Scenic sites we supply want a powered walking aid that they can rent out for slopes, stairs and long paths. It is a hip assist exoskeleton, worn on the waist and thighs, and we want to build it ourselves.

1. Volume: 20,000 a year.
2. It helps each leg forward and back with 4.3 N m rated and 12 N m peak at the hip, at up to 600 degrees a second.
3. It lets the thigh swing 90 degrees forward (sitting) and 25 back, and 25 out and 10 in. With the power off, the legs must move freely.
4. One unit fits hips 330 to 380 mm wide over clothes. Counter staff set the width by hand, without tools.
5. Ready to wear, with battery, it weighs 2.4 kg at most.
6. At the hips and back, nothing stands more than 75 mm out from the body, so that wearers can pass turnstiles and sit on a bus.
7. It runs 4 hours on a charge.
8. It charges from the sites' chargers for 21.6 V packs: 25.2 V, 2 A, barrel plug 5.5 x 2.5 mm.
9. Straps and buckles are 38 mm, like the sites' other hire gear, so that they share spares.
10. The wearer can reach one control that cuts the drive to both legs.
11. It is used outdoors, in dust and passing showers.
12. Cost, assembled and tested: 420 euros at most.

We make drive units and housings for mobility products. We have machining, gear cutting, heat treatment, presses, sheet metal, welding, injection moulding, die casting, painting and circuit assembly. Regular suppliers cover forgings, extrusions, sintered parts, bent tube, castings, composites, rubber, foam, springs, sewn goods, motors, bearings and battery packs.

The designer's answer:

**What the wearer's body has to take**

1. **Loads.** The cuff sits 330 mm below the hip axis, so the 12 N m peak is 12 / 0.33 = 36 N on the thigh. The reaction has to go somewhere. When both hips push the same way it is 24 N m. On a back pad centred 108 mm above the hip axis that makes 24 / 0.108 = 222 N. These two forces size the strut and the frame.

**A drive that is flat, light and easy to push back**

2. **Drive on the hip axis.** A motor at the back with cables would slim the hips. On a pulley of 40 mm radius, though, 12 N m pulls a cable with 300 N, and sheath friction would drag on an unpowered leg. I put a flat drive in a pod on each hip.

3. **One planetary stage, 9 to 1.** Direct drive needs 12 / 1.4 = 8.6 times the torque of a 60 mm motor. Its active parts weigh 192 g, so that means about 1.6 kg a hip. Two stages at 50 to 1 would make the same rotor feel (50 / 9)² = 31 times heavier to the leg. A sun of 12 teeth and a fixed ring of 96 give 1 + 96 / 12 = 9.
   - Torque: the motor's 0.5 N m rated and 1.4 N m peak become 4.5 and 12.6 N m, which leaves about 5 % for losses.
   - Speed: 600 degrees a second is 900 rpm at the motor. At 0.5 N m / 5.5 A the back voltage is about 9 V, against 21.6 V.
   - Planets: each carries 12 / (3 x 0.0135) = 296 N on a needle bearing and a 4 mm pin held at both ends.
   - Output: one four-point bearing, 40 x 52 x 7, takes thrust and tilting in 7 mm of height.
   - There is no brake, so nothing locks the legs without power; how much the drive drags is to be tested.

4. **Stops.** The output arm meets two 4 mm polyurethane buffers 5 degrees beyond the controller's limits of 30 back and 110 forward.

**Keeping rain from the motor while the arm swings**

5. **A bulkhead in the gear case.** The arm needs a wide slot in the pod, which can't be sealed cheaply. A 1.5 mm wall in the die-cast gear case therefore parts the arm's open room from motor and driver. A felt ring and a grommet close that wall's openings for the drive's output and the sensor's cable, and foam gaskets seal the shells over it. The hip angle sensor must sit in the open room, so its board is lacquered and its plug potted.

**Letting the thigh go where it likes**

6. **Two free hinges.** A sideways hinge 63 mm below the hip axis turns 50 degrees out and 20 in, and the cuff tilts 24 degrees each way. The sideways hinge must still pass the drive's torque. Its moment is 36 N x 267 mm = 9.6 N m, over bushes 20 mm apart. With the strut's twist that is about 500 N a bush, or 17 MPa on 6 x 5 mm, against the bush's 80 MPa.

7. **A hollow moulded strut.** It must bow outward round the thigh, then run 76 mm inward and 57 forward to the cuff. A bent tube keeps one section all the way, and laid-up carbon means 40,000 lay-ups a year, which the cost aim rules out. Two shells of glass-filled nylon (PA6-GF30) can change section freely: 13 x 23 mm at the knuckle, 22 x 13 at the tip. They are bonded along a scarf seam, because 36 N x 76 mm = 2.7 N m of twist shears the joint.

**One frame for every hip width**

8. **Rectangular tubes in a sleeve.** A padded belt alone, 90 mm high, would hold each pod with a couple of 12 / 0.09 = 133 N at its edges, and would wrinkle. Three frame sizes would tie up hire stock. Instead, two 18 x 12 x 1.2 aluminium tubes slide in an extruded sleeve behind the back, each clamped by a star knob. A round 18 mm tube would need 12 / 0.009 = 1,300 N of friction to stop it turning; a rectangular one can't turn.

9. **Belt in three parts.** Each wing hangs on three spigots of its pod and moves with it. The back pad stays with the lumbar box. Straps in front and behind close the loop.

**Four hours in a flat box**

10. **Six cells in one row.** The chargers fix six in series: 21.6 V x 3 Ah = 65 Wh, or 16 W on average for 4 hours. A second row would add 276 g of cells.

11. **Wiring.** A flat harness runs from the lumbar box through sleeve and tube to each pod. Its 14 x 5.2 mm plug passes the tube's 15.6 x 9.6 bore, and waves in the harness pay out as the tube slides. Phase, sensor and brake leads have keyed plugs. A 16 ohm resistor on each gear case takes up to about 46 W of the braking power that a full pack refuses. Peak torque at full speed returns 12 x 10.5 = 126 W before losses, so the controller's braking limit with a full pack has still to be worked out.

12. **Stop.** A latching button on the right of the box opens the main transistor switch and so cuts both drives.

**Making**

- Moulded: pod shells, strut shells and tips, thigh plates, lumbar box. Walls are mostly 1.6 to 3 mm, with draft.
- Die-cast A380, then machined on seats, joint faces and holes: gear case, motor housing, knuckle.
- Extruded: the sleeve, and the bar from which the 7075 output arm is sawn and milled.
- Turned and hobbed 16MnCr5, case-hardened: sun and planets. The ring gear is sintered.
- Turned 7075: planet carrier and rotor hub.
- Stamped: carrier ring, clamp gib, wing plate.
- Bent: waist tubes.
- Die-cut or laser-cut: foam, cloth, gaskets, webbing.
- Bought: motors, bearings, planet and hinge pins, battery pack, buckles, connectors, knobs, button, socket.

Arm, carrier, motor housing, knuckle, strut tip and thigh plate serve both sides, which saves tools.

**Assembly and service**

1. Build the carrier with its planets, and the motor housing with shaft and rotor.
2. Bond the tube into the gear case, fit bearing, ring gear, carrier and motor, then seals, resistor and boards.
3. Close body and cover, add the output arm, then the pod back with its sensor.
4. Slide both tubes into the sleeve; fit stop screws, knobs, tray, board, battery and lid.
5. Hang the back pad and wings, and thread the back strap.
6. Pin on the struts, then the cuffs.

For service, the strut and cuff come off at one pin each. The battery is reached by unthreading the back strap and taking off the back pad and seven lid screws. The pod cover's screws lie under the pod back, so the belt wing and the back come off first.

**Check against the brief**

| Need | Verdict |
|---|---|
| 20,000 a year | The processes suit it, but capacity isn't shown: machine and assembly hours, for 120,000 planets a year among others, must be worked out |
| 12 N m peak | To be tested: motor and gear give 12.6 N m before losses |
| 4.3 N m rated | Missed as a continuous load: the closed plastic pod carries an estimated 3 N m, and the winding's thermistor then turns the assist down. At 4.3 N m the heat is (4.3 / 3)² = 2.1 times as great, too much for a pod that hands touch. Before release a longer motor that makes less than half the heat at this torque must replace the present one, and be tested in the closed pod |
| 600 degrees a second | Voltage allows it; to be tested together with peak torque |
| 90 forward, 25 back | Met: 110 and 30 |
| 25 out, 10 in | Hinge has 50 and 20. The leg turns less than the hinge, an estimated 38 out; inward to be tested |
| Free legs without power | No brake, 9 to 1; drag to be tested |
| Hips 330 to 380 mm | Met: 314 to 394 inside the belt, set by two knobs and the belt's buckles |
| 2.4 kg | Missed: estimate 2.76 kg, over half of it in the pods. Magnesium castings would save only part of the excess, and the longer motors and thicker frame add to it, so we must ask the buyer whether 2.76 kg or more will do |
| 75 mm from the body | Met with the present motor: about 67 at the hips, 57 at the back. Whether the longer motor fits in the 8 mm left at the hips must be checked |
| 4 hours | To be tested on real paths: the pack allows 16 W on average |
| Chargers | Met: plug size and cell count fit. A socket rated for 24 V would fall 1.2 V short of the chargers' 25.2 V, so I took one of the same size rated for 30 V and 5 A |
| 38 mm webbing | Met: all straps are 38 mm wide, and the waist, back and cuff buckles are made for them |
| One control cuts both drives | Met for the drives; reaching it behind the back is to be tested |
| Dust and showers | To be tested; no IP rating claimed |
| 420 euros | Not costed; it must be priced before release, with the changes named here. One gear stage, shared parts, and moulded and die-cast housings serve it |

Weak spots, all still open:
- The strut has one length, so the cuff sits higher or lower on different thighs. Short and tall wearers must try it; if it hinders the knee, a second length is needed.
- At the widest setting, the tube's slot and the sleeve's mouth see an estimated 195 to 225 MPa at peak torque, against 240 for the alloy. A break could bring the wearer down, so before release both need thicker walls, built outward so that the harness plug still passes, and sized and tested for a load that returns at every step; that adds weight.
- With the sideways hinge on its stop, the gear case's neck yields at an estimated 100 N on the cuff, so a fall may break it. For release, the hinge's stops must give way before the neck does, at a force still to be worked out and tested.
- An estimated 60 N on a small spot at the pod back's open edge presses it against the output arm, which would then rub as the leg swings. That edge must be made stiffer, or given more room, before release.

None of the changes named for release is in the model yet: it still has the shorter motor, the thinner tube and sleeve walls, the pod back's yielding edge, and hinge stops that don't give way before the gear case's neck.

design.py (build123d, millimetres) builds the pieces and their assembly, and ends with product, the parts list, where each made piece names the folder of its shop programs. Its other words: bodies: what moves as one, the first standing still; joins: how the copies of a body hold; joints: a tree, each at 0 in the pose drawn; stops: copies that meet at the end of a range; couples: gears, screws, belts and cables; cables: drawn only; order: each copy with the way it comes from, and how far; show: about six seconds of the product at work; stands: false if it is held, hung or bolted down; mounted: what a wall, door or bench holds; slings: cloth or cord fast to two bodies; yearly: how many are made in a year; spec: the ratings, loads, sizes and flows of such a product; drives: what moves each axis; tools: tool points with their payload. Part 1 of 4:

FILE: design.py
"""Belt-worn hip assist exoskeleton: two geared hip drives, a lumbar battery box, two thigh struts and two cuffs."""

import functools
import math
from bisect import bisect
from itertools import accumulate

from build123d import *


LEFT, RIGHT = 1, -1
SIDES = {LEFT: "Left", RIGHT: "Right"}

# ---- Axes. The wearer faces -x; his left is -y.
HIP_HEIGHT = 376.4  # over the lower cuff's edge
POD_GAP, WIDTH_RANGE = 340, (-5, 35)  # clear width between the pods, and how far each slides in and out
FLEXION = {LEFT: 52, RIGHT: -17}  # of each output arm, forward from hanging
HIP_RANGE = (-30, 110)
RATED_TORQUE, PEAK_TORQUE, HIP_SPEED = 4.3, 12, 600  # N m and degrees a second
HIP_OVERRUN = 5  # from the controller's limit to the buffer
HINGE_R, HINGE_Z = 63, 11  # sideways hinge: from the hip axis, and outward in the pod
HINGE_OUT, HINGE_IN = 50, 20
CUFF_DOWN, CUFF_IN, CUFF_AHEAD = 330, 76, 57  # cuff pivot: along the thigh, inward from the hinge, forward
CUFF_TILT, CUFF_SAG = 24, {LEFT: 0, RIGHT: 9}  # its range each way, and how far its rear hangs down

# ---- Pod. z runs outward along the hip axis, y up the taper, x rearward on the left pod.
POD_LEAN = 8
WALL, DRAFT, ROOT_R = 1.6, 2, 0.5
POD_R, POD_TIP, POD_TIP_R = 44, (-1, 111), 20
POD_REAR_R, POD_FRONT_R = 157, 300
BACK_Z, CASE_Z, BULKHEAD_TOP, BODY_TOP, POD_TOP = -4, 8.8, 10.3, 34, 55  # inner face, the gear case's bulkhead, and outer faces
SHOULDER_SLOPE = 22
COVER_R, COVER_TIP, COVER_TIP_R = 42, (10, 110), 7
COVER_REAR_R, COVER_FRONT_R, COVER_EDGE_R = 155, 3000, 6
FACE_R, FACET_SLOPE = 34, 10
SCOOP_AT, SCOOP_R, SCOOP_SLOPE = (88, 75), 82, 16
GASKET_T, GASKET_SET, GASKET_W, POD_GASKET_W = 1.5, 1, 3, 2.6  # free and squeezed thickness
BODY_BASE, COVER_BASE = BULKHEAD_TOP + GASKET_SET, BODY_TOP + GASKET_SET
POST_R, POST_ANGLE, POST_TOP, POST_D, POST_SCREW_L = 36, 130, 83, 6, 32  # three long screws hold body and cover
POST_SEAT, POST_FOOT, POST_BOSS_D, POST_WELL_D = 11.5, 13.5, 9.6, 6.4  # their heads lie sunk in the bulkhead
POST_D_TOPS, POST_BORE, SEAT_DEPTHS, SEAT_SLIDE = (7.4, 7.4, 8.2), 4, (1, 0, 1), 0.8  # the first cover boss sits in a round seat and the far one in a slot; the third stands free
BACK_RIB_W, BACK_RIB_TOP, BACK_RIB_PITCH, BACK_RIBS, BACK_RIB_END = 1.3, 1.2, 7, 11, 56  # the back bears the hip's push

# ---- Gearing: one planetary stage with a fixed ring
MODULE, PRESSURE_ANGLE, SHIFT, BACKLASH = 0.5, 20, 0.35, 0.03
SUN_TEETH, PLANET_TEETH, RING_TEETH, PLANETS = 12, 42, 96, 3
RATIO = 1 + RING_TEETH // SUN_TEETH
ORBIT_R = MODULE * (SUN_TEETH + PLANET_TEETH) / 2
RING_D, RING_TIP_D, RING_W, RING_KEY_W, RING_KEY_H = 54, 46.9, 7.5, 4, 1.5
PLANET_W, PLANET_HUB_D, PLANET_HUB_H, PLANET_HUB_R = 5.5, 12, 0.6, 0.4
KEY_ANGLES = (30, 150, 270)

# ---- Bought drive parts
OUT_D, OUT_OD, OUT_W, OUT_BALL, OUT_BALLS = 40, 52, 7, 3, 28  # thin-section bearing 40 x 52 x 7
ROTOR_BEARING_D, ROTOR_BEARING_OD, ROTOR_BEARING_W, ROTOR_BEARING_SPLIT = 5, 16, 5, 8.5  # bearing 625
NEEDLE_D, NEEDLE_OD, NEEDLE_W, NEEDLE_WALL, NEEDLE_ROLLER, NEEDLES = 4, 8, 8, 0.5, 1.5, 8  # HK0408
MOTOR_OD, MOTOR_STACK, MOTOR_END, MOTOR_GAP_D, MOTOR_GAP, MOTOR_BORE, MOTOR_RIM = 60, 10, 4.5, 43, 0.6, 33, 1.8
MOTOR_SLOTS, MOTOR_POLES, MOTOR_OVERHANG = 18, 20, 2
MAGNET_D, MAGNET_H = 6, 2.5  # magnetised across their diameter
SHIM_OD, SHIM_T, SNAP_OD, SNAP_ID, SNAP_GROOVE = 8, 1, 16.8, 13.4, 1.1  # circlip DIN 472 16 x 1
WAVE_OD, WAVE_ID, WAVE_T, WAVE_H = 15.6, 12.8, 0.2, 1  # 1.88 high when free
PLANET_PIN_L, THRUST_OD, THRUST_T, PLANET_FLOAT = 20, 10, 0.2, 0.05
SPACER_R, SPACER_OD, SPACER_ID, SPACER_L, SPACER_TAP = 15.8, 4, 2.2, 8.5, 5.2
PRESS, GLUE_GAP, LEAD_IN, STOCK = 0.03, 0.05, 0.3, 0.4
OUT_SEAT_D, OUT_JOURNAL_D, ROTOR_SEAT_D, ROTOR_JOURNAL_D = OUT_OD - 0.025, OUT_D + 0.007, ROTOR_BEARING_OD - 0.008, ROTOR_BEARING_D + 0.004  # N7, M7 and k5
ROTOR_SLIP_D, NEEDLE_SEAT_D = ROTOR_BEARING_OD + 0.02, NEEDLE_OD - 0.012  # the upper rotor bearing slides in, and is bonded where its wave washer has set it
KNURL_BORE, KNURL_D = 4.5, 4.56  # the sun shaft's knurled end cuts its own grooves in the hub

# ---- Heights in the drive
ARM_Z, ARM_TOP, ARM_SEAT = 3.2, 8.2, 5.1
BEARING_Z = 10
RING_Z = BEARING_Z + OUT_W
RING_SHELF = RING_Z - 0.2  # the ring gear stops on the output bearing, and so shuts it in
CARRIER_TOP = RING_Z + 1
PLANET_Z = CARRIER_TOP + THRUST_T + PLANET_FLOAT
TIE_Z, TIE_T, TIE_OD, TIE_ID = CARRIER_TOP + SPACER_L, 1.5, 38.5, 17
SPIGOT_Z = RING_Z + RING_W + 0.3  # clear of the ring gear: the motor housing seats on its flange alone
JOINT_Z = SPIGOT_Z + 1.4
FLANGE_TOP = JOINT_Z + 3
STATOR_Z = 33.2
ROTOR_Z = STATOR_Z - MOTOR_OVERHANG
RIM_Z = 48.2
SUN_Z, SUN_TOP, SHAFT_TOP = 18.8, 28.5, 45
SNAP_Z = SUN_TOP + ROTOR_BEARING_W
UPPER_BEARING_Z = SNAP_Z + SHIM_T + WAVE_H
BOSS_TOP = UPPER_BEARING_Z + ROTOR_BEARING_W
HUB_Z, HUB_TOP = BOSS_TOP + SHIM_T, 46.4
KNURL_Z = HUB_Z - 0.3
FOOT_Z, KEEL_TOP, DRIVER_Z, HIP_BOARD_Z = 2, 16, 17.5, 0.4
FLOOR_TOP, DISH_Z, DISH_TOP, DISH_D = 27.8, 28.5, 30, 40.4
HUB_BORE, HUB_WEB, HUB_BOSS_D, HUB_COLLAR = 30, 2, 10, (35.5, 0.7)
CARRIER_POCKET = (16, 4)
PILOT_D, PILOT_Z, MAGNET_Z = 14, 5.3, 4.3

# ---- Gear case, motor housing and output arm
CASE_OD, CASE_LIP_D, HOUSING_OD, HOUSING_BOSS_D = 59, 49, 64, 20
BOLT_CIRCLE, BOLTS, LUG_D, FLANGE_OD, SPIGOT_LEAD_IN = 72, 6, 6.6, 78.4, 0.2
FLANGE_CIRCLE, FLANGE_BOLTS, SHOULDER_D = 24, 6, 43
ARM_W, ARM_BLEND, FORK_FROM, FORK_WEB, EAR_R, EAR_FLAT, EYE_W, EYE_R = 26, 8, 52, 3.5, 7, 7, 13, 6.5
HEAD_ROOM = 32  # the recess for the flange screws' heads
BUSH_OD, BUSH_L, BUSH_FLANGE, BUSH_T = 8, 6, 12, 1
STOP_R, STOP_L, STOP_W, STOP_TAP, STOP_DRILL = 28, 11.6, 7, 7, 9  # a stop post: along the arm, its own size, and its hole
BUFFER_T, BUFFER_WALL, BUFFER_H, BUFFER_GRIP = 4, 1.5, 6.6, 0.2
SEAL_T, SEAL_SQUEEZE = 1.5, 0.3
CASE_TAP, CASE_DRILL, KEEL_W, STAY_W = 9, 11.5, 4.4, 2.6
KEELS = [((-10.5, 26.2), (-8, 108)), ((16, 23.2), (10.5, 108))]  # they carry a sideways push from the barrel to the tube
ARCH_R, ARCH_W, ARCH_FROM, ARCH_TO = 28.2, 2.6, 3, 112  # an arched wall, on which the back's ribs bear
LEAD_NOTCH = (13, 43.4)
BOARD_BOSSES = [(25, 44), (20, 73)]  # and their mirror images
ENCODER_HOLE_R, ENCODER_HOLE_ANGLE, ENCODER_TAP, ENCODER_DRILL, ENCODER_T = 33.5, 60, 5.5, 7, 0.8
HIP_BOARD_W, HIP_BOARD_FROM, HIP_BOARD_TO, HIP_BOARD_PEGS = 16, -6, 43, [(-5, 11), (5, 23)]
POTTING_W, POTTING_FROM, POTTING_TO, POTTING_H = 12, 30.4, 42.5, 3.6  # silicone over the hip encoder's plug and test pads
DRIVER_FROM, DRIVER_TO, DRIVER_W, DRIVER_TOP_W, DRIVER_HOLE, BOARD_T = 38, 88, 62, 50, 3.2, 1.6
DRIVER_NOTCH = (10, 78)  # round the upper post: width, and where it begins
THERMAL_AT, THERMAL_SIZE, THERMAL_T, THERMAL_SET = 52, (30, 6), 1, 0.8
RESISTOR_AT, RESISTOR_Z, RESISTOR_TAP, RESISTOR_DRILL = (-6.2, 120.7), 11.8, 6, 7.5  # the brake resistor's screw; the gear case is its heat sink
RESISTOR_SIZE, RESISTOR_HEAD, RESISTOR_PITCH, RESISTOR_LEG = (15, 10, 3.2), 2.8, 5.08, (2, 7, 0.8)  # TO-220; its legs are bent up: how far out, how high, how thick
RIBBON_HOLE, RIBBON_SLOT, GROMMET_D, GROMMET_OD, GROMMET_LIP = (5.5, 36.5), (5.4, 1), 9, 12, 1.8  # the hole passes the ribbon's plug

# ---- Waist frame. The tubes are rectangular, so that they slide in the back plate's sleeve and don't turn in it.
TUBE_H, TUBE_W, TUBE_WALL, TUBE_R, TUBE_BEND_R = 18, 12, 1.2, 2, 70
TUBE_UP, TUBE_Z, TUBE_END = 103, 19, 14  # in the pod, and from the wearer's middle
SEAT_FROM, SEAT_FLOOR, SEAT_TO, SEAT_WALL, SEAT_GAP, SEAT_DRAFT = -10, -8, 14, 2.7, 0.1, 0.7  # where the tube is bonded into the gear case
LOCK_X, LOCK_TOP, TUBE_HOLE = 4, 29.5, 3.2
SLEEVE_L, SLEEVE_WALL, SLEEVE_PLAY, SLEEVE_RIB, SLEEVE_STOP_X = 232, 1.6, 0.3, (6, 1), 54  # the knobs stand beyond the tubes' stop slots at every width
CREST_FROM, CREST_FOOT, CREST_TOP, CREST_REAR, CREST_FACE = 32, 12.9, 19.5, 4, 12  # the rib on the sleeve that takes the screws; its face is level with the box
CREST_GAP_X, CREST_GAP_W = 82, 18  # it is cut away between the box and each clamp
LUG_FACE, LUG_BACK, LUG_FOOT, LUG_W = 8, 14, -45, 9  # two lugs under the sleeve take a second row of screws; measured in the box
GIB_W, GIB_T, GIB_L, GIB_R, GIB_SCREW_X, KNOB_X = 8, 2, 26, 1, 94.5, 104
KNOB_D, KNOB_H, KNOB_HUB, KNOB_THREAD, KNOB_STUD, KNOB_ANCHOR = 25, 16, (12, 8), 5, 10, (6, 10)  # star knob DIN 6336
WINDOW, WINDOW_R = (TUBE_H - 2 * TUBE_WALL, TUBE_W - 2 * TUBE_WALL), 2.5  # bore and window pass the harness's plug
BUNG_L, SLEEVE_BUNG_L, BUNG_SQUEEZE, BUNG_PITCH = 6, 3, 0.3, 7
POD_BOOT_WALL, POD_BOOT_L, BOOT_SQUEEZE, BOOT_GRIP = 2, 21, 0.2, 0.45  # the boot reaches past the slanted wall all round
POD_BOOT_FROM = SEAT_TO + 0.5

# ---- Belt. x runs rearward and z up, both leaning forward with the waist; s is measured from the spine along the outer face.
BELT_LEAN, BELT_BACK, BELT_STANDOFF, BOX_STANDOFF = 10, 106, 1, 3  # the back strap runs between back pad and box
BELT_SIDE = POD_GAP / 2 - BELT_STANDOFF
BELT_REAR_R, BELT_FRONT_R, BELT_FRONT_AT = 74, 130, -56
BELT_LAYERS = {"cover": 0.5, "stiffener": 0.8, "foam": 5, "lining": 0.5}  # from the outside in
BACK_PAD_HALF, BACK_PAD_LOW, BACK_PAD_TOP, WING_FROM = 57, 50, 166, 68  # the back pad stays with the box, and each wing slides with its pod
BACK_PAD_EDGE = [(BACK_PAD_HALF, BACK_PAD_TOP, 14), (BACK_PAD_HALF, BACK_PAD_LOW, 14), (-BACK_PAD_HALF, BACK_PAD_LOW, 14), (-BACK_PAD_HALF, BACK_PAD_TOP, 14)]
WING_EDGE = [(WING_FROM, BACK_PAD_TOP, 14), (150, 148, 200), (346, 148, 24), (372, 120, 20), (372, 80, 20), (346, 58, 24), (284, 58, 20), (281, -22, 30), (205, -22, 30),
             (172, BACK_PAD_LOW, 40), (WING_FROM, BACK_PAD_LOW, 14)]
STRIPE = [(31, 142), (6, 142), (-53, 65), (-36, 54)]
TAB = [(1, 137), (-21, 108), (-27, 113), (-5, 142)]
BINDING_W, CLOTH_T = 5, 0.5
WEBBING_W, WEBBING_T = 38, 1
WAIST_Z, WAIST_FRONT, WAIST_SPLAY, WAIST_SEWN_FROM, STRAP_MOUTH = 96, -197, 25, 96, 46
WAIST_TAIL, TAIL_LEAD, TAIL_FOLD_AT = (1.6, 165, 145), 20, 21  # radius and angle of its fold, and length
BAR_D, SLOT_W, BUCKLE_W, BUCKLE_H = 4.4, 3.3, 44, 8  # buckles for 38 mm webbing
WAIST_BUCKLE_BARS, LADDER_BARS, LADDER_LIFT = 52, 14, 4.4
BACK_STRAP_Z, BACK_STRAP_FROM, BACK_BUCKLE_AT, BACK_LOOP_TO, BACK_BUCKLE_LEAD = 108, -25, 6, 70, 6  # it closes the belt behind; angles round the wings' rear corners
WING_TOP_SCREW, WING_TAP, WING_DRILL = (-7, 98), 7.5, 9  # in the left pod: the third screw, level with the straps
WING_SPIGOT, WING_SHOULDER, WING_PLATE_W, WING_PLATE_T = 12, 15, 17, 1  # each wing hangs on three spigots of the pod back, under a plate

BOX_UP, BOX_W, BOX_FOOT, BOX_HEAD, BOX_R, BOX_WALL = 94, 140, -53, 47, 7, 1.8
TRAY_TOP, BOX_TOP, BOX_TUBE_Z = 25, 47, 13.9  # the battery's lower holder rests on the sleeve
LID_CHIN, LID_BROW = (13, 18), (6, 17)  # chamfers, up and rearward
LID_SCREW_X, CHIN_SCREW = 61.5, (0, -43)
LID_SCREWS = [(LID_SCREW_X, y) for y in (37, 3, CHIN_SCREW[1])]
PLATE_SCREW_Y, TRAY_SCREW_X, BELT_SCREW_X, BELT_BOSS, CREST_TAP = -10, LID_SCREW_X, 46, (46, 38), 9
LUG_SCREW = (50, -41)
TRAY_RIB_W, TRAY_RIB_TOP, TRAY_RIB_X, TRAY_TIE_W, TRAY_STAY_W = 1.4, 7.5, 24, 1.8, 3
CELL_D, CELL_L, CELLS, CELL_Y, CELL_Z = 18.4, 65, 6, 4.5, 33.7  # 18650
PACK_W, PACK_T, HOLDER_L, PACK_PAD, PACK_PAD_T = 113, 20, 20, (100, 56), 2
MAIN_W, MAIN_FROM, MAIN_TO, MAIN_Z, MAIN_HOLES = 77, 5, 43, 11, [(34.5, 39), (34.5, 9)]
PANEL_Y, PANEL_Z, PANEL_HOLE, PANEL_THREAD, SOCKET_NECK, BUTTON_TRAVEL = 20, 12, 12.2, 12, 14, 1.5
BOOT_SPAN, BOOT_FOOT, BOOT_R, BOOT_L = (-39.4, -3.4), 2.8, 4, 4
STRIP_W, STRIP_FOOT, STRIP_LIP, KEY_X, KEY_Z, KEY_SIZE = 36, 8, 1.2, 10, 13.4, (10, 7, 2)  # translucent, over the charge lamps and the level key
SOUNDER_AT, SOUND_PORT, VENT_D, VENT_T = (-14, 36), 4, 10, 0.3  # a mesh over the port passes sound and air, but no rain
BELT_WASHER = (3.2, 9, 0.8)

# ---- Strut. x runs down the thigh from the hip axis, y outward from the hinge, z forward: x, y, z, width, depth, fullness, lap of the seam
STRUT_WALL, TIP_WALL, THIN_FROM, THIN_TO, TIP_PEG_D = 2.8, 2, 250, 290, 3.6
SEAM_LIP, SEAM_GLUE = 0.43, 0.15  # the share of the wall that laps over the tongue, and the bond line between them
SEAM_FOOT = 2.4  # the tongue ends so far behind the middle, clear of the root's screws; a longer lap moves the parting forward
SOCKET_FROM, SOCKET_TO, SOCKET_W, SOCKET_SIDES = HINGE_R + EAR_R, 98, 28, (-11.4, 9.4)
ROOT_FROM, ROOT_SIZE, ROOT_SCREWS, ROOT_SCREW_PITCH, ROOT_HOLE = SOCKET_FROM + 3, (13, 23), (78, 93), 13, 3.3
TIP_FROM, TIP_SIZE, TIP_TONGUE, TIP_NOSE = CUFF_DOWN - 14, (22, 13), 14, 11.5
STRUT_ROWS = [  # it bows outward round the thigh, so that only the pads bear
    (ROOT_FROM, 0, 0, 11.2, 21.2, 4, SEAM_FOOT), (SOCKET_TO, 0, 0, *ROOT_SIZE, 4, 3.6), (127, 5, 1, 15, 24, 3.4, 5), (155, 12, 2, 16, 24, 3, 5), (182, 14, 6, 17, 24, 2.8, 5),
    (212, 5, 19, 21, 23, 2.6, 5), (240, -17, 38, 27, 21, 2.6, 4.5), (264, -46, 53, 30, 17, 2.8, 3.6), (284, -69, 58, 26, 14, 3.2, 2.8),
    (TIP_FROM - TIP_TONGUE, -CUFF_IN, CUFF_AHEAD, *TIP_SIZE, 3.6, SEAM_FOOT), (TIP_FROM, -CUFF_IN, CUFF_AHEAD, *TIP_SIZE, 3.6, SEAM_FOOT)]
HINGE_PIN_D, HINGE_PIN_L, HINGE_PRESS = 6, 24, 0.02  # the pin is fast in the knuckle and turns in the arm's bushes
CUFF_PIN = (4, 7, 3.2, 0.6, 7)  # shank, head, and groove, thickness and outside of its DIN 6799 clip
PIN_PLAY, PIN_HEAD, PIN_TIP = 0.04, 1.5, 1.5

# ---- Cuff. Origin on the pivot; x runs outward, y forward, z along the thigh.
PLATE_DROP, PLATE_T, PLATE_H, PLATE_WING_H, PLATE_BAR_X, PLATE_BAR_Y = 24, 3, 74, 50, 35, -28.5
LUG_R, LUG_T, LUG_SPAN, TIP_ROOF = 4.2, 3, 15.2, 4.5
FRONT_PAD_R, FRONT_PAD_ARC = 80, 76
FRONT_PAD_Y = -PLATE_DROP - PLATE_T - FRONT_PAD_R
FRONT_PAD_LAYERS = {"facing": 0.5, "foam": 6, "lining": 0.5}
FRONT_PAD_EDGE = [(-55, -30, 18), (-20, -46, 30), (20, -46, 30), (55, -30, 18), (55, 30, 18), (20, 46, 30), (-20, 46, 30), (-55, 30, 18)]
REAR_PAD_Y, REAR_PAD_R, REAR_PAD_FROM, REAR_PAD_TO = -113, 74, 156, 348
REAR_PAD_LAYERS = {"facing": 0.5, "foam": 5, "lining": 0.5}
REAR_PAD_EDGE = [(-128, -24, 22), (-50, -54, 90), (128, -50, 26), (128, 50, 26), (-50, 54, 90), (-128, 24, 22)]
BAND_W, BAND_WAIST, BAND_H, BAND_ANGLES, PAD_TAB = 32, 16, 92, (212, 292), (8, 30)
LADDER_AT, LADDER_SLOPE = (65, -54), 60
OUTER_STRAP_FROM, OUTER_TAIL_TO, INNER_STRAP_FROM, INNER_TAIL_OFF = 326, 334, 190, 200  # angles round the rear pad
INNER_TAIL, KNEE_AT, KNEE_R, HOOK_T = (4, 145, 76), (-14, FRONT_PAD_Y + 16), 60.4, 1  # the tail as on the waist straps; hook and loop tapes
LOOP_STRETCHES, HOOK_STRETCHES = (0, 4), (7, 9)  # of the inner strap's way

# ---- Connectors, mated: width, depth, length. On the boards: kind, x, y and the way the plug points (None: up)
CONNECTORS = {"Harness connector": (14, 5.2, 16), "Battery connector": (10.2, 5.2, 16), "Motor connector": (12.4, 5, 16), "Lead connector": (5.9, 4.6, 8), "Ribbon connector": (8, 3, 5.5),
              "Hip ribbon connector": (7, 3, 5.5), "Brake connector": (8, 5, 8.6)}
HARNESS_PITCH, BATTERY_PITCH, PHASE_PITCH, LEAD_PITCH = 4.5, 5, 3.5, 2
SOCKET_LEGS = {"Harness connector": [(HARNESS_PITCH, 2), (-HARNESS_PITCH, 2), (-1, 0.8), (1, 0.8)], "Battery connector": [(BATTERY_PITCH / 2, 2), (-BATTERY_PITCH / 2, 2)],
               "Motor connector": [(k * PHASE_PITCH, 1.8) for k in (-1, 0, 1)], "Lead connector": [(LEAD_PITCH / 2, 0.8), (-LEAD_PITCH / 2, 0.8)], "Ribbon connector": [],
               "Hip ribbon connector": [], "Brake connector": []}  # place across, drill
LEG_SETBACK = 1.8
DRIVER_PLUGS = {"J1": ("Harness connector", 0, 73.5, None), "J2": ("Motor connector", 0, 42, None), "J3": ("Lead connector", 21, 53, None),
                "J4": ("Ribbon connector", 13, 41.5, None), "J5": ("Hip ribbon connector", -12.5, 41.5, None), "J6": ("Brake connector", 10.5, 83.5, None)}
ENCODER_PLUGS, HIP_BOARD_PLUGS = {"J1": ("Ribbon connector", 0, 23.5, 90)}, {"J1": ("Hip ribbon connector", 0, 33, 90)}
MAIN_PLUGS = {"J1": ("Battery connector", -23, 14, 270), "J2": ("Harness connector", -8, 14, 270), "J3": ("Harness connector", 8, 14, 270),
              "J4": ("Lead connector", 23, 11, 270), "J5": ("Lead connector", 30, PANEL_Y, 0), "J6": ("Lead connector", -30, PANEL_Y, 180)}
POWER_WIRE, PHASE_WIRE, PAIR_WIRE, THIN_WIRE, RIBBON_T, CORE_PITCH = 1.8, 1.6, 1.6, 1.1, 0.9, 2
SLACK_WAVE, SLACK_PITCH, SLACK_CREST = 6, 38, 8  # each harness is set in waves, which pay out 40 as its tube is drawn out
SERVICE_LOOP = 76  # how far up the pod the hip encoder's ribbon lies folded

CLEAR = {2: 2.4, 2.5: 2.9, 3: 3.4, 4: 4.5}
CORE = {2: 1.6, 2.5: 2.05, 3: 2.5, 4: 3.3}
PILOT = 2.3  # for 2.9 thread-forming screws
UP = (Align.CENTER, Align.CENTER, Align.MIN)
DOWN = (Align.CENTER, Align.CENTER, Align.MAX)


def sin(angle):
    return math.sin(math.radians(angle))


def cos(angle):
    return math.cos(math.radians(angle))


def tan(angle):
    return math.tan(math.radians(angle))


def polar(r, angle):
    return r * cos(angle), r * sin(angle)


def both_sides(spots):
    return [(side * x, y) for x, y in spots for side in (1, -1)]


SHOULDER_WAY = math.degrees(math.atan2(*COVER_TIP[::-1]) + math.acos((COVER_R - COVER_TIP_R) / math.hypot(*COVER_TIP)))
POSTS = both_sides([polar(POST_R, 90 - POST_ANGLE)]) + [(0, POST_TOP)]
CASE_BOLTS = [polar(BOLT_CIRCLE / 2, k * 360 / BOLTS) for k in range(BOLTS)]
ARM_BOLTS = [polar(FLANGE_CIRCLE / 2, k * 360 / FLANGE_BOLTS) for k in range(FLANGE_BOLTS)]
PLANET_ANGLES = [90 + k * 360 / PLANETS for k in range(PLANETS)]
PLANET_PINS = [polar(ORBIT_R, angle) for angle in PLANET_ANGLES]
ENCODER_HOLES = both_sides([polar(ENCODER_HOLE_R, 90 - ENCODER_HOLE_ANGLE)])
SPACERS = [polar(SPACER_R, angle + 180 / PLANETS) for angle in PLANET_ANGLES]
WING_BOSSES = [(-x, y) for x, y in BOARD_BOSSES] + [WING_TOP_SCREW]  # of the left pod
STOP_WAYS = [-90 - (limit + way * HIP_OVERRUN - POD_LEAN) for limit, way in zip(HIP_RANGE, (-1, 1))]  # of the left arm, as it meets each buffer
STOP_ASIDE = ARM_W / 2 + BUFFER_T + STOP_W / 2
STOP_TURNS = [STOP_WAYS[0], STOP_WAYS[1] + 180]
STOPS = [polar(math.hypot(STOP_R, STOP_ASIDE), angle + way * math.degrees(math.atan2(STOP_ASIDE, STOP_R))) for angle, way in zip(STOP_WAYS, (1, -1))]
TUBE_TWIST = POD_LEAN + BELT_LEAN
TUBE_BACK = (BELT_BACK + BOX_STANDOFF + BOX_TUBE_Z - TUBE_UP * sin(TUBE_TWIST)) / cos(TUBE_TWIST)
BOX_TUBE_Y = TUBE_UP * cos(TUBE_TWIST) - TUBE_BACK * sin(TUBE_TWIST) - BOX_UP
TUBE_SPAN = POD_GAP / 2 - BACK_Z + TUBE_Z
BELT_SKIN = BELT_LAYERS["cover"] + BELT_LAYERS["stiffener"]
WING_FACE = BACK_Z - BELT_STANDOFF  # in the pod


# ==== Shapes that several pieces use

def handed(shape, side, about=Plane.YZ):
    return shape if side == LEFT else mirror(shape, about)


def up(z):
    return Pos(0, 0, z)


def across(*origin):
    return Plane(origin, x_dir=(0, 1, 0), z_dir=(1, 0, 0))


def cone(d, z0, z1, draft=1, at=(0, 0)):
    """A boss or core pin, d across at z0, that narrows toward z1."""
    height = abs(z1 - z0)
    plane = Plane((*at, z0), x_dir=(1, 0, 0), z_dir=(0, 0, z1 - z0))
    return Solid.make_cone(d / 2, d / 2 - height * tan(draft), height, plane) if draft else Solid.make_cylinder(d / 2, height, plane)


def hole(d, z0, z1, spots=((0, 0),)):
    return [cone(d, z0, z1, 0, at) for at in spots]


def countersink(size, z, way, spots):
    """The seat of an ISO 10642 head in a face at z; way points into the piece."""
    return [cone(2.24 * size + 0.1, z, z + way * 0.62 * size, 45, at) for at in spots]


def drafted(corners, z0, z1, draft=1, radius=0):
    """A prism over a convex outline at z0 that narrows toward z1."""
    with BuildPart() as prism:
        with BuildSketch(Plane.XY.offset(z0)) as plan:
            Polygon(*corners, align=None)
            if radius:
                fillet(plan.vertices(), radius)
        face = prism.pending_faces[0]
        extrude(face if (face.normal_at().Z > 0) == (z1 > z0) else -face, amount=abs(z1 - z0), taper=draft)
    return prism.part


def rectangle(x0, x1, y0, y1):
    return [(x0, y0), (x1, y0), (x1, y1), (x0, y1)]


def centred(width, height):
    return rectangle(-width / 2, width / 2, -height / 2, height / 2)


def rib(a, b, width, z0, z1, draft=1):
    half = (Vector(b) - Vector(a)).normalized().rotate(Axis.Z, 90) * width / 2
    return drafted([Vector(a) - half, Vector(b) - half, Vector(b) + half, Vector(a) + half], z0, z1, draft)


def turned(profile):
    """A round piece about z from its half section (r, z)."""
    with BuildPart() as piece:
        with BuildSketch(Plane.XZ):
            Polygon(*profile, align=None)
        revolve(axis=Axis.Z)
    return piece.part


def arch(z0, z1, width, draft):
    """A stretch of round wall about the hip axis that narrows toward z1, and the posts at its ends."""
    lean = abs(z1 - z0) * tan(draft)
    with BuildPart() as wall:
        with BuildSketch(Plane.XZ.rotated((0, 0, ARCH_FROM))):
            Polygon(*[(ARCH_R + way * (width / 2 - less), z) for way, less, z in ((-1, 0, z0), (1, 0, z0), (1, lean, z1), (-1, lean, z1))], align=None)
        revolve(axis=Axis.Z, revolution_arc=ARCH_TO - ARCH_FROM)
    return [wall.part, *(cone(width + 0.6, z0, z1, draft, polar(ARCH_R, angle)) for angle in (ARCH_FROM, ARCH_TO))]


def root_edges(part, z, way=1):
    """Where walls, ribs and bosses rise (way 1) or hang (-1) from the flat faces at z."""
    floors = part.faces().filter_by(Plane.XY).filter_by(lambda face: abs(face.center().Z - z) < 0.01 and face.normal_at().Z * way > 0)
    standing = {edge for face in part.faces() if (face.center().Z - z) * way > 0.01 for edge in face.edges()}
    return [edge for edge in floors.edges() if edge in standing]


def rooted(shape, z):
    """A rib or boss that rises from a floor at z, with a radius round its root."""
    box = shape.bounding_box()
    with BuildPart() as foot:
        with Locations((box.center().X, box.center().Y, z)):
            Box(box.size.X + 4 * ROOT_R, box.size.Y + 4 * ROOT_R, ROOT_R, align=DOWN)
        add(shape)
        fillet(root_edges(foot.part, z), ROOT_R)
        split(bisect_by=Plane.XY.offset(z))
    return foot.part


def room_in(skin):
    """The room in a shell that is open below, with the corners between its wall and its roof rounded."""
    def sharp(edge):
        faces = [face for face in skin.faces() if edge in face.edges()]
        return len(faces) == 2 and faces[0].normal_at(edge @ 0.5).get_angle(faces[1].normal_at(edge @ 0.5)) > 30

    rim = skin.faces().sort_by(Axis.Z)[0].edges()
    return skin.fillet(WALL / 2, [edge for edge in skin.edges() if edge not in rim and sharp(edge)])


def ring(bore, outside, height):
    return turned(rectangle(bore / 2, outside / 2, 0, height))


def rounded(corners):
    """A flat face from its corners (x, y) or (x, y, radius)."""
    with BuildSketch() as flat:
        Polygon(*[corner[:2] for corner in corners], align=None)
        for x, y, radius in [corner for corner in corners if corner[2:]]:
            fillet(flat.vertices().sort_by_distance((x, y))[0], radius)
    face = flat.sketch.face()
    return face if face.normal_at().Z > 0 else -face


def gear_outline(teeth, shift, root_r, tip_r, backlash, relief=0):
    """Involute teeth, the first on +x. relief: the height of the fillet that the hob leaves at their roots."""
    pitch_r = MODULE * teeth / 2
    base_r = pitch_r * cos(PRESSURE_ANGLE)
    involute = lambda r: math.sqrt(max((r / base_r) ** 2 - 1, 0)) - math.acos(min(base_r / r, 1))
    half = (MODULE * (math.pi / 2 + 2 * shift * tan(PRESSURE_ANGLE)) - backlash) / (2 * pitch_r) + involute(pitch_r)
    foot_r = max(root_r + relief, base_r)
    radii = [foot_r + (tip_r - foot_r) * k / 4 for k in range(5)]
    edges, pitch = [], 360 / teeth
    for middle in [k * pitch for k in range(teeth)]:
        rise, fall = ([polar(r, middle + way * math.degrees(half - involute(r))) for r in radii[::-way]] for way in (-1, 1))
        foot = math.degrees(half - involute(foot_r))
        edges += [Edge.make_three_point_arc(*rise[::2]), Edge.make_line(rise[-1], fall[0]), Edge.make_three_point_arc(*fall[::2])]
        toe = foot + math.degrees(0.4 * relief / root_r)
        gap = [polar(foot_r, middle + foot), polar(root_r, middle + toe), polar(root_r, middle + pitch - toe), polar(foot_r, middle + pitch - foot)]
        edges += [Edge.make_line(a, b) for a, b in zip(gap, gap[1:]) if math.dist(a, b) > 1e-6]
    return Face(Wire(edges))


# ==== Cloth, foam and webbing: flat blanks that are laid round rollers

def course(rollers, offset=0):
    """The middle line of a sheet that lies offset to the right of a way round rollers (x, y, radius; negative turns right).
    Its stretches are (start, length, x, y, heading, radius); a straight has radius 0."""
    rollers = [(x, y, r + offset) for x, y, r in rollers]
    stretches, s, last = [], 0, None
    for (x0, y0, r0), (x1, y1, r1) in zip(rollers, rollers[1:]):
        span = math.hypot(x1 - x0, y1 - y0)
        heading = math.atan2(y1 - y0, x1 - x0) + math.asin((r0 - r1) / span)
        if last is not None:
            length = (heading - last) * math.copysign(1, r0) % math.tau * abs(r0)
            stretches.append((s, length, x0 + r0 * math.sin(last), y0 - r0 * math.cos(last), last, r0))
            s += length
        length = math.sqrt(span ** 2 - (r0 - r1) ** 2)
        stretches.append((s, length, x0 + r0 * math.sin(heading), y0 - r0 * math.cos(heading), heading, 0))
        s, last = s + length, heading
    return stretches


def run(way):
    return way[-1][0] + way[-1][1]


def stretch_at(way, s):
    return max(bisect([stretch[0] for stretch in way], s) - 1, 0)


def spot(way, s, z=0, offset=0):
    start, _, x, y, heading, r = way[stretch_at(way, s)]
    if r:
        now = heading + (s - start) / r
        return Vector(x - r * math.sin(heading) + (r + offset) * math.sin(now), y + r * math.cos(heading) - (r + offset) * math.cos(now), z)
    return Vector(x + (s - start) * math.cos(heading) + offset * math.sin(heading), y + (s - start) * math.sin(heading) - offset * math.cos(heading), z)


def band(way, thickness, z0, z1, first=None, last=None):
    """A tape of even width along a way, from s = first to last."""
    first, last = 0 if first is None else first, run(way) if last is None else last
    marks = [first, *(stretch[0] for stretch in way[1:] if first + 0.01 < stretch[0] < last - 0.01), last]
    edges = [Edge.make_line(spot(way, s, z0, -thickness / 2), spot(way, s, z0, thickness / 2)) for s in (first, last)]
    for a, b in zip(marks, marks[1:]):
        for offset in (-thickness / 2, thickness / 2):
            points = [spot(way, s, z0, offset) for s in (a, (a + b) / 2, b)]
            edges.append(Edge.make_three_point_arc(*points) if way[stretch_at(way, (a + b) / 2)][5] else Edge.make_line(*points[::2]))
    return Solid.extrude(Face(Wire.combine(edges)[0]), (0, 0, z1 - z0))


def wrapped(way, thickness, corners):
    """A blank with the corners (s, z, radius), laid along a way; its edges stay square to its faces."""
    flat = rounded(corners)
    box = flat.bounding_box()
    borders = [stretch[0] for stretch in way[1:] if box.min.X < stretch[0] < box.max.X]
    knife = []
    for edge in flat.edges():
        for piece in functools.reduce(lambda parts, s: [p for e in parts for p in cut_at(e, s)], borders, [edge]):
            points = [piece @ (k / 12) for k in range(13)]
            rims = [Edge.make_spline([spot(way, p.X, p.Y, out * (thickness / 2 + 0.2)) for p in points], parameters=list(range(13))) for out in (-1, 1)]
            knife.append(Face.make_surface_from_curves(*rims))
    sheet = band(way, thickness, box.min.Y - 5, box.max.Y + 5, box.min.X - 3, box.max.X + 3)
    return min(sheet.split(Shell(knife), keep=Keep.ALL), key=lambda solid: solid.bounding_box().size.Z)


def cut_at(edge, s):
    box = edge.bounding_box()
    return edge.split(Plane.YZ.offset(s), keep=Keep.ALL) if box.min.X + 0.01 < s < box.max.X - 0.01 else [edge]


def layer(rollers, edge, layers, name):
    """Way, thickness and blank of one layer of a pad. The rollers carry the pad's outer face, and edge is measured on it from the middle."""
    thickness = layers[name]
    depth = sum(list(layers.values())[:list(layers).index(name)]) + thickness / 2
    outer, way = course(rollers), course(rollers, -depth)

    def carried(s):
        k = stretch_at(outer, s)
        return way[k][0] + (s - outer[k][0]) * way[k][1] / outer[k][1]

    return way, thickness, [(carried(run(outer) / 2 + s), z, r) for s, z, r in edge]


def binding(rollers, edge, layers, mouth=None):
    """Tape folded round the edge of a pad and stitched through it. mouth: the place (s, z) where it stops short of a strap."""
    way, thick = course(rollers), sum(layers.values())
    rim = rounded([(run(way) / 2 + s, z, r) for s, z, r in edge]).outer_wire()
    nearest = lambda s, z: min((k / 500 for k in range(500)), key=lambda at: (rim @ at - Vector(run(way) / 2 + s, z)).length)
    start, gap = (nearest(*mouth), STRAP_MOUTH / rim.length) if mouth else (0, 0.001)
    count, sections = round(rim.length / 9), []
    turning = sum((rim @ (k / count)).cross(rim @ ((k + 1) / count)).Z for k in range(count))
    for k in range(count + 1):
        at = (start + gap / 2 + (1 - gap) * k / count) % 1
        here, out = rim @ at, (rim % at).rotate(Axis.Z, -90 if turning > 0 else 90)
        centre = spot(way, here.X, here.Y)
        normal = spot(way, here.X, here.Y, 1) - centre
        outward = Vector(0, 0, 1).cross(normal) * out.X + Vector(0, 0, out.Y)
        point = lambda u, v: centre + outward * u + normal * v
        lips = [point(0.6, CLOTH_T), point(-BINDING_W, CLOTH_T), point(-BINDING_W, 0), point(0.3, 0), point(0.3, -thick),
                point(-BINDING_W, -thick), point(-BINDING_W, -thick - CLOTH_T), point(0.6, -thick - CLOTH_T)]
        sections.append(Wire([*(Edge.make_line(a, b) for a, b in zip(lips, lips[1:])), Edge.make_three_point_arc(lips[-1], point(2.4, -thick / 2), lips[0])]))
    return Solid.make_loft(sections)


def pad_rollers(centre, r, first, last, straight=12):
    """One arc, with a short straight at each end."""
    ends = [Vector(centre) + Vector(polar(r, angle)) + Vector(polar(straight * way, angle + 90)) for angle, way in ((first, -1), (last, 1))]
    return [(ends[0].X, ends[0].Y, 0), (*centre, r), (ends[1].X, ends[1].Y, 0)]


# ==== Lofted shells

def oval_side(width, depth, n, rise):
    """Half the width of an outline, at a share of its half depth. n: 2 is an ellipse, 4 full. It leans in from the seam by the draft."""
    return (width / 2 - tan(DRAFT) * depth / 2 * rise) * (1 - rise ** n) ** (1 / n)


def half_oval(x, y, z, width, depth, n, side, start=0):
    """The front (side 1) or rear (-1) half of an outline across X, from start beyond its middle."""
    first = math.asin((2 * start / depth) ** (n / 2))
    turns = [first + k * (math.pi - 2 * first) / 400 for k in range(401)]
    rise = [math.sin(t) ** (2 / n) if 0 < k < 400 else 2 * start / depth for k, t in enumerate(turns)]
    fine = [Vector(x, y + math.copysign(oval_side(width, depth, n, r), math.cos(t)), z + side * depth / 2 * r) for t, r in zip(turns, rise)]
    lengths = [0, *accumulate((b - a).length for a, b in zip(fine, fine[1:]))]
    places = [(bisect(lengths, s := lengths[-1] * k / 12) - 1, s) for k in range(1, 12)]
    points = [fine[0], *(fine[i] + (fine[i + 1] - fine[i]) * ((s - lengths[i]) / (lengths[i + 1] - lengths[i])) for i, s in places), fine[-1]]
    ways = [(b - a).normalized() * (lengths[-1] / 12) for a, b in (fine[:2], fine[-2:])]
    return Edge.make_spline(points, ways, parameters=list(range(13)), scale=False)


def lines(*points):
    return [Edge.make_line(a, b) for a, b in zip(points, points[1:])]


def even(rows, count=42):
    """Rows at even steps, on curves that pass through the given ones and never overshoot them."""
    rates = [[(v - u) / (b[0] - a[0]) for u, v in zip(a, b)] for a, b in zip(rows, rows[1:])]
    slopes = [rates[0], *([2 * p * q / (p + q) if p * q > 0 else 0 for p, q in zip(a, b)] for a, b in zip(rates, rates[1:])), rates[-1]]
    out = []
    for x in [rows[0][0] + (rows[-1][0] - rows[0][0]) * i / (count - 1) for i in range(count)]:
        k = min(bisect([row[0] for row in rows], x) - 1, len(rows) - 2)
        h = rows[k + 1][0] - rows[k][0]
        t = (x - rows[k][0]) / h
        out.append([(1 + 2 * t) * (1 - t) ** 2 * a + t * (1 - t) ** 2 * h * p + t * t * (3 - 2 * t) * b + t * t * (t - 1) * h * q
                    for a, b, p, q in zip(rows[k], rows[k + 1], slopes[k], slopes[k + 1])])
    return out


# ==== Pod shells

def egg(r, tip, tip_r, rear_r, front_r, inset=0):
    """A round end about the origin and a smaller one at the tip, joined by two tangent arcs."""
    tip = Vector(tip)
    along, flanks = tip.normalized(), []
    for big_r, way in ((rear_r, 90), (front_r, -90)):
        ahead = ((big_r - r) ** 2 - (big_r - tip_r) ** 2 + tip.length ** 2) / (2 * tip.length)
        centre = along * ahead + along.rotate(Axis.Z, way) * math.sqrt((big_r - r) ** 2 - ahead ** 2)
        flanks.append([centre + (toward - centre).normalized() * (big_r - inset) for toward in (Vector(), tip / 2, tip)])
    rear, front = flanks
    arcs = [rear, [rear[2], tip + along * (tip_r - inset), front[2]], front[::-1], [front[0], along * (inset - r), rear[0]]]
    return Face(Wire([Edge.make_three_point_arc(*arc) for arc in arcs]))


def pod_outline(inset=0):
    return egg(POD_R, POD_TIP, POD_TIP_R, POD_REAR_R, POD_FRONT_R, inset)


def cover_outline(inset=0):
    return egg(COVER_R, COVER_TIP, COVER_TIP_R, COVER_REAR_R, COVER_FRONT_R, inset)


@functools.cache
def cover_skin(inset=0):
    """A flat round face, a triangular facet that falls from its rim toward the tip, and a scoop along the rear edge."""
    slope = Plane((0, FACE_R, POD_TOP), x_dir=(1, 0, 0), z_dir=(0, sin(FACET_SLOPE), cos(FACET_SLOPE))).offset(-inset)
    depth = SCOOP_R * tan(SCOOP_SLOPE) + inset * (1 / cos(SCOOP_SLOPE) - 1)
    scoop_at = slope.offset(-depth).location * Pos(SCOOP_AT[0], (SCOOP_AT[1] - FACE_R) / cos(FACET_SLOPE))
    apex, far = POD_TOP + FACE_R * tan(FACET_SLOPE) - inset / cos(FACET_SLOPE), 2 * COVER_TIP[1]
    with BuildPart() as skin:
        extrude(Pos(0, 0, COVER_BASE) * cover_outline(inset), amount=POD_TOP - inset - COVER_BASE, taper=DRAFT)
        fillet(skin.faces().sort_by(Axis.Z)[-1].edges(), COVER_EDGE_R - inset)
        add(Rot(0, 0, -90) * turned([(0, 0), (far, 0), (far, apex - far * tan(FACET_SLOPE)), (0, apex)]), mode=Mode.INTERSECT)
        add(scoop_at * Solid.make_cone(0, 2 * SCOOP_R, 2 * SCOOP_R * tan(SCOOP_SLOPE)), mode=Mode.SUBTRACT)
    return skin.part


def make_pod_cover(side):
    with BuildPart() as cover:
        add(cover_skin())
        add(room_in(cover_skin(WALL)), mode=Mode.SUBTRACT)
        for at, depth in zip(POSTS, SEAT_DEPTHS):  # screw bosses, which stop in the body and leave the gasket its room
            outward = Vector(polar(1, SHOULDER_WAY)) if at[0] == 0 else Vector(at).normalized()
            boss = cone(POST_D - 0.6, BODY_TOP - depth, POD_TOP, -0.5, at).fuse(rib(at, Vector(at) + outward * 12, 2 if at[0] == 0 else 4.4, COVER_BASE + 1, POD_TOP, -0.5))
            add(boss & cover_skin(WALL / 2))
            add(cone(POST_D - 0.6, BODY_TOP - depth, COVER_BASE + 0.5, -0.5, at))
            add(cone(PILOT + 0.1, BODY_TOP - depth, POST_SEAT + POST_SCREW_L + 0.7, 0.5, at), mode=Mode.SUBTRACT)
    return handed(cover.part, side)


@functools.cache
def body_skin(inset=0):
    """The sleeve under the cover; its front shoulder falls away from the cover's straight edge."""
    shoulder = Plane((*polar(COVER_R + 2.5, SHOULDER_WAY), BODY_TOP), z_dir=(*polar(sin(SHOULDER_SLOPE), SHOULDER_WAY), cos(SHOULDER_SLOPE)))
    with BuildPart() as skin:
        extrude(Pos(0, 0, BODY_BASE) * pod_outline(inset), amount=BODY_TOP - inset - BODY_BASE, taper=DRAFT / 2)
        split(bisect_by=shoulder.offset(-inset), keep=Keep.BOTTOM)
    return skin.part


def pod_boot_outline(grow=0, below=0):
    """About the tube's axis: x up the pod, y outward. Its foot lies on the pod's gasket."""
    half, top, foot = TUBE_H / 2 + POD_BOOT_WALL + grow, TUBE_W / 2 + POD_BOOT_WALL + grow, BODY_BASE - TUBE_Z - below
    spread, radius = half + (top - foot) * tan(3), TUBE_R + POD_BOOT_WALL + grow
    return rounded([(-spread, foot), (spread, foot), (half, top, radius), (-half, top, radius)])


def tube_notch():
    """Where the waist tube leaves the rear wall in its boot."""
    return Solid.extrude(across(SEAT_TO, TUBE_UP, TUBE_Z) * pod_boot_outline(below=1), (2 * POD_BOOT_L, 0, 0))

def make_pod_boot():
    """Its bore follows the tube into its bend."""
    straight = TUBE_BACK - TUBE_BEND_R - POD_BOOT_FROM
    with BuildPart() as boot:
        extrude(pod_boot_outline(BOOT_SQUEEZE), amount=POD_BOOT_L)
        with BuildLine(Plane.YZ):
            FilletPolyline((0, 0), (0, straight + TUBE_BEND_R), (-2 * TUBE_BEND_R, straight + TUBE_BEND_R), radius=TUBE_BEND_R)
        with BuildSketch():
            RectangleRounded(TUBE_H - 2 * BOOT_GRIP, TUBE_W - 2 * BOOT_GRIP, TUBE_R - BOOT_GRIP)
        sweep(mode=Mode.SUBTRACT)
    return boot.part


def boss_seats():
    """A round seat places the cover, and a slot that points at it clocks it."""
    near, _, far = POSTS
    with BuildPart() as slot:
        with BuildSketch(Plane.XY.offset(BODY_TOP + 1)):
            with Locations(far):
                SlotCenterToCenter(SEAT_SLIDE, POST_D - 0.3, rotation=math.degrees(math.atan2(far[1] - near[1], far[0] - near[0])))
        extrude(amount=-1 - SEAT_DEPTHS[2], taper=2)
    return [cone(POST_D - 0.3, BODY_TOP + 1, BODY_TOP - SEAT_DEPTHS[0], 2, near), slot.part]


def post_bores():
    return [cone(POST_BORE, POST_FOOT, BODY_TOP - depth, 0.5, at) for at, depth in zip(POSTS, SEAT_DEPTHS)]


def make_pod_body(side):
    deck = BODY_TOP - WALL
    with BuildPart() as body:
        add(body_skin())
        add(room_in(body_skin(WALL)), mode=Mode.SUBTRACT)
        extrude(Pos(0, 0, deck - 1) * cover_outline(GASKET_W + 0.3), amount=WALL + 2, mode=Mode.SUBTRACT)
        add(rib(POSTS[2], Vector(POSTS[2]) + Vector(polar(8, SHOULDER_WAY)), 6, deck, BODY_TOP, 0))
        for at, d in zip(POSTS, POST_D_TOPS):  # hollow posts that stand on the gear case
            add([cone(d, BODY_TOP - WALL / 2, POST_FOOT, 1, at), cone(d, BODY_TOP - WALL / 2, BODY_TOP, 0, at)])
        fillet([edge for edge in root_edges(body.part, deck, -1) if any(math.dist(at, tuple(edge @ 0.5)[:2]) < d / 2 + 0.1 for at, d in zip(POSTS, POST_D_TOPS))], ROOT_R)
        add(boss_seats() + post_bores(), mode=Mode.SUBTRACT)
        add(tube_notch(), mode=Mode.SUBTRACT)
    return handed(body.part, side)


@functools.cache
def back_skin(inset=0):
    with BuildPart() as skin:
        extrude(Pos(0, 0, CASE_Z) * -pod_outline(inset), amount=CASE_Z - BACK_Z - inset, taper=DRAFT / 2)
        fillet(skin.faces().sort_by(Axis.Z)[0].edges(), 0.6 if inset else 1.5)
    return skin.part


def arm_slot():
    """The sector through which the output arm swings."""
    first, last = (-90 - (limit + way * (HIP_OVERRUN + 18) - POD_LEAN) for limit, way in zip(HIP_RANGE, (-1, 1)))
    return drafted([polar(POD_R / 4, (first + last) / 2 + 180), *(polar(2 * POD_R, first + (last - first) * k / 4) for k in range(5))], CASE_Z + 1, BACK_RIB_TOP, 3)


BACK_SCREWS = BOARD_BOSSES + STOPS  # of the left pod


def make_pod_back(side):
    inside, middle = BACK_Z + WALL, sum(STOP_WAYS) / 2 + 180
    floor = inside - 0.1
    with BuildPart() as ribs:  # they run from the edge that the arm sweeps, over the gear case's arch, to the screws behind it
        for k in range(BACK_RIBS):
            aside = (k - (BACK_RIBS - 1) / 2) * BACK_RIB_PITCH
            add(Rot(0, 0, middle) * rooted(rib((-POD_R - 2, aside), (BACK_RIB_END, aside), BACK_RIB_W, floor, BACK_RIB_TOP, 0.7), inside))
        add([rooted(wall, inside) for wall in (rib(*STOPS, BACK_RIB_W, floor, BACK_RIB_TOP, 0.7), *arch(floor, FOOT_Z, BACK_RIB_W + 0.2, 0.7))])
        add(rooted(rib(BOARD_BOSSES[0], Vector(BOARD_BOSSES[0]) + Vector(polar(5, middle + 90)), 6, floor, BACK_RIB_TOP, 0.7), inside))  # ties a boss to the rib beside it
        add(back_skin(WALL / 2), mode=Mode.INTERSECT)
        add(drafted(rectangle(-HIP_BOARD_W / 2 - 0.8, HIP_BOARD_W / 2 + 0.8, HIP_BOARD_FROM - 0.8, HIP_BOARD_TO + 0.8), CASE_Z, HIP_BOARD_Z, 2), mode=Mode.SUBTRACT)
    with BuildPart() as back:
        add(back_skin())
        add(back_skin(WALL), mode=Mode.SUBTRACT)
        add(arm_slot(), mode=Mode.SUBTRACT)
        add(ribs.part)
        add([rooted(cone(8, floor, FOOT_Z, 1, at), inside) for at in BACK_SCREWS + WING_BOSSES])
        for at in WING_BOSSES:  # the wing's plate is screwed down hard on these spigots, so that no cloth lies in the grip
            add([cone(WING_SHOULDER, BACK_Z, WING_FACE, 10, at), cone(WING_SPIGOT, WING_FACE, WING_FACE - BELT_SKIN, 2, at)])
        add(hole(CLEAR[3], WING_FACE - BELT_SKIN, FOOT_Z, BACK_SCREWS + WING_BOSSES) + countersink(3, BACK_Z, 1, BACK_SCREWS), mode=Mode.SUBTRACT)
        for x, y in HIP_BOARD_PEGS:
            add(cone(CLEAR[2] - 0.1, floor, HIP_BOARD_Z + ENCODER_T, 1, (side * x, y)))
    return handed(back.part, side)


def make_pod_gasket():
    with BuildPart() as gasket:
        extrude(pod_outline(), amount=GASKET_T)
        extrude(pod_outline(POD_GASKET_W), amount=GASKET_T, mode=Mode.SUBTRACT)
    return gasket.part


def make_cover_gasket():
    with BuildPart() as gasket:
        extrude(cover_outline(), amount=GASKET_T)
        extrude(cover_outline(GASKET_W + 0.1), amount=GASKET_T, mode=Mode.SUBTRACT)
    return gasket.part


# ==== Hip drive, all of it

def seat_core(past=0):
    """The tube's room, with a shoulder to stop on, and the window for the harness."""
    depth = SEAT_TO + past - SEAT_FLOOR
    grow = SEAT_GAP + depth * tan(SEAT_DRAFT)
    room = drafted(centred(TUBE_H + 2 * grow, TUBE_W + 2 * grow), depth, 0, SEAT_DRAFT, TUBE_R + grow)
    window = drafted(centred(*(size + 2 * BUNG_SQUEEZE + 0.2 for size in WINDOW)), 0, SEAT_FROM - SEAT_FLOOR - 0.5, 2, 1.2)
    return across(SEAT_FLOOR, TUBE_UP, TUBE_Z).location * room.fuse(window)


def stop_place(side, k):
    """y points away from the arm."""
    return Pos(side * STOPS[k][0], STOPS[k][1]) * Rot(0, 0, side * STOP_TURNS[k])


@functools.cache
def gear_case_casting():
    """The left one. Its bulkhead parts the arm's open room from the sealed room of motor and driver."""
    top, deck, half = JOINT_Z + STOCK, BULKHEAD_TOP, TUBE_H / 2 + SEAT_WALL
    stays = lambda at, width, z: rib(Vector(at).normalized() * (CASE_OD / 2 - 1.5), at, width, deck, z)
    with BuildPart() as seat:
        add(drafted(rectangle(SEAT_FROM - 0.2, SEAT_TO + 0.2, TUBE_UP - half, TUBE_UP + half), deck, TUBE_Z + TUBE_W / 2 + SEAT_WALL))
        fillet(seat.faces().sort_by(Axis.Z)[-1].edges().filter_by(Axis.X), TUBE_R + SEAT_WALL - 0.5)
        add(cone(LUG_D + 0.4, TUBE_Z, LOCK_TOP, 2, (LOCK_X, TUBE_UP)))
    with BuildPart() as post:
        with BuildSketch(Plane.XY.offset(CASE_Z)):
            SlotOverall(STOP_L, STOP_W)
        extrude(amount=FOOT_Z - CASE_Z, taper=1.5)
    with BuildPart() as case:
        extrude(Pos(0, 0, deck) * -pod_outline(), amount=deck - CASE_Z, taper=DRAFT)
        add([cone(CASE_OD, deck, top), seat.part, *arch(CASE_Z, FOOT_Z, ARCH_W, 2)])
        for at in CASE_BOLTS:
            add([cone(LUG_D, deck, top, 1, at), stays(at, 3, top)])
        for angle in KEY_ANGLES:
            add(rib(polar(RING_D / 2, angle), polar(CASE_OD / 2 + 1.7, angle), RING_KEY_W + 5, deck, top))
        add([cone(POST_BOSS_D, deck, POST_FOOT, 2, at) for at in POSTS] + [stays(at, POST_D, POST_FOOT) for at in POSTS[:2]])
        for k, at in enumerate(STOPS):
            add([stop_place(LEFT, k) * post.part, cone(LUG_D + 1, deck, POST_FOOT, 2, at), stays(at, POST_D, POST_FOOT)])
        for (a, b), side in zip(KEELS, (-1, 1)):
            on_keel = lambda y: (a[0] + (b[0] - a[0]) * (y - a[1]) / (b[1] - a[1]), y)
            add([rib(a, b, KEEL_W, CASE_Z, FOOT_Z, 1.5), cone(KEEL_W + 0.6, CASE_Z, FOOT_Z, 1.5, a), rib(on_keel(a[1] - 1.5), on_keel(TUBE_UP - half + 1), KEEL_W, deck, KEEL_TOP, 1.5)])
            for x, y in BOARD_BOSSES:
                add([cone(LUG_D + 0.4, deck, DRIVER_Z, 2, (side * x, y)), cone(LUG_D + 0.4, CASE_Z, FOOT_Z, 2, (side * x, y)), rib((side * x, y), on_keel(y), STAY_W, CASE_Z, FOOT_Z, 2)])
        wide, deep = (size / 2 for size in THERMAL_SIZE)
        add(drafted(rectangle(-wide, wide, THERMAL_AT - deep, THERMAL_AT + deep), deck, DRIVER_Z - THERMAL_SET, 2))
        (x, y), (long, broad, _) = RESISTOR_AT, RESISTOR_SIZE
        add(drafted(rectangle(x - RESISTOR_HEAD - 0.5, x - RESISTOR_HEAD + long + 0.5, TUBE_UP + half - 0.5, y + broad / 2 + 0.5), deck, RESISTOR_Z, 3, 1))
        add([cone(LUG_D + 0.4, CASE_Z, FOOT_Z, 2, at) for at in (RESISTOR_AT, WING_TOP_SCREW)])
        add([seat_core(1), cone(RING_D - 2 * STOCK, top, RING_SHELF + STOCK, 2), cone(OUT_OD - 2 * STOCK, RING_SHELF + STOCK, BEARING_Z + STOCK, 2),
             cone(CASE_LIP_D - 2 * STOCK, BEARING_Z + STOCK, CASE_Z, 2), cone(GROMMET_D + 0.2, CASE_Z, deck, 3, RIBBON_HOLE), *post_wells()], mode=Mode.SUBTRACT)
        for angle in KEY_ANGLES:
            add(rib(polar(RING_D / 2 - 4, angle), polar(RING_D / 2 + RING_KEY_H + 0.6, angle), RING_KEY_W + 0.9, top, RING_SHELF - 0.2, 2), mode=Mode.SUBTRACT)
    return case.part


def post_wells():
    return [cone(POST_WELL_D, CASE_Z, POST_SEAT, 3, at) for at in POSTS]


def make_gear_case(side):
    with BuildPart() as case:
        add(gear_case_casting())
        add(cone(BOLT_CIRCLE + 2 * LUG_D, JOINT_Z, POD_TOP, 0), mode=Mode.SUBTRACT)
        add(turned([(0, CASE_Z), (CASE_LIP_D / 2, CASE_Z), (CASE_LIP_D / 2, BEARING_Z), (OUT_SEAT_D / 2, BEARING_Z), (OUT_SEAT_D / 2, RING_SHELF - LEAD_IN), (OUT_OD / 2 + LEAD_IN, RING_SHELF),
                    (RING_D / 2, RING_SHELF), (RING_D / 2, JOINT_Z - SPIGOT_LEAD_IN), (RING_D / 2 + SPIGOT_LEAD_IN, JOINT_Z), (0, JOINT_Z)]), mode=Mode.SUBTRACT)
        add(hole(3, JOINT_Z - CASE_TAP, JOINT_Z, CASE_BOLTS) + hole(CORE[3], JOINT_Z - CASE_DRILL, JOINT_Z, CASE_BOLTS), mode=Mode.SUBTRACT)
        add(hole(3, FOOT_Z, FOOT_Z + STOP_TAP, STOPS) + hole(CORE[3], FOOT_Z, FOOT_Z + STOP_DRILL, STOPS), mode=Mode.SUBTRACT)
        add(hole(3, 0, JOINT_Z, both_sides(BOARD_BOSSES)) + hole(3, TUBE_Z, LOCK_TOP, [(LOCK_X, TUBE_UP)]), mode=Mode.SUBTRACT)
        add(hole(3, FOOT_Z, FOOT_Z + WING_TAP, [WING_TOP_SCREW]) + hole(CORE[3], FOOT_Z, FOOT_Z + WING_DRILL, [WING_TOP_SCREW]), mode=Mode.SUBTRACT)
        add(hole(3, RESISTOR_Z - RESISTOR_TAP, RESISTOR_Z, [RESISTOR_AT]) + hole(CORE[3], RESISTOR_Z - RESISTOR_DRILL, RESISTOR_Z, [RESISTOR_AT]), mode=Mode.SUBTRACT)
        add(hole(CLEAR[3], 0, JOINT_Z, POSTS), mode=Mode.SUBTRACT)
    return handed(case.part, side)
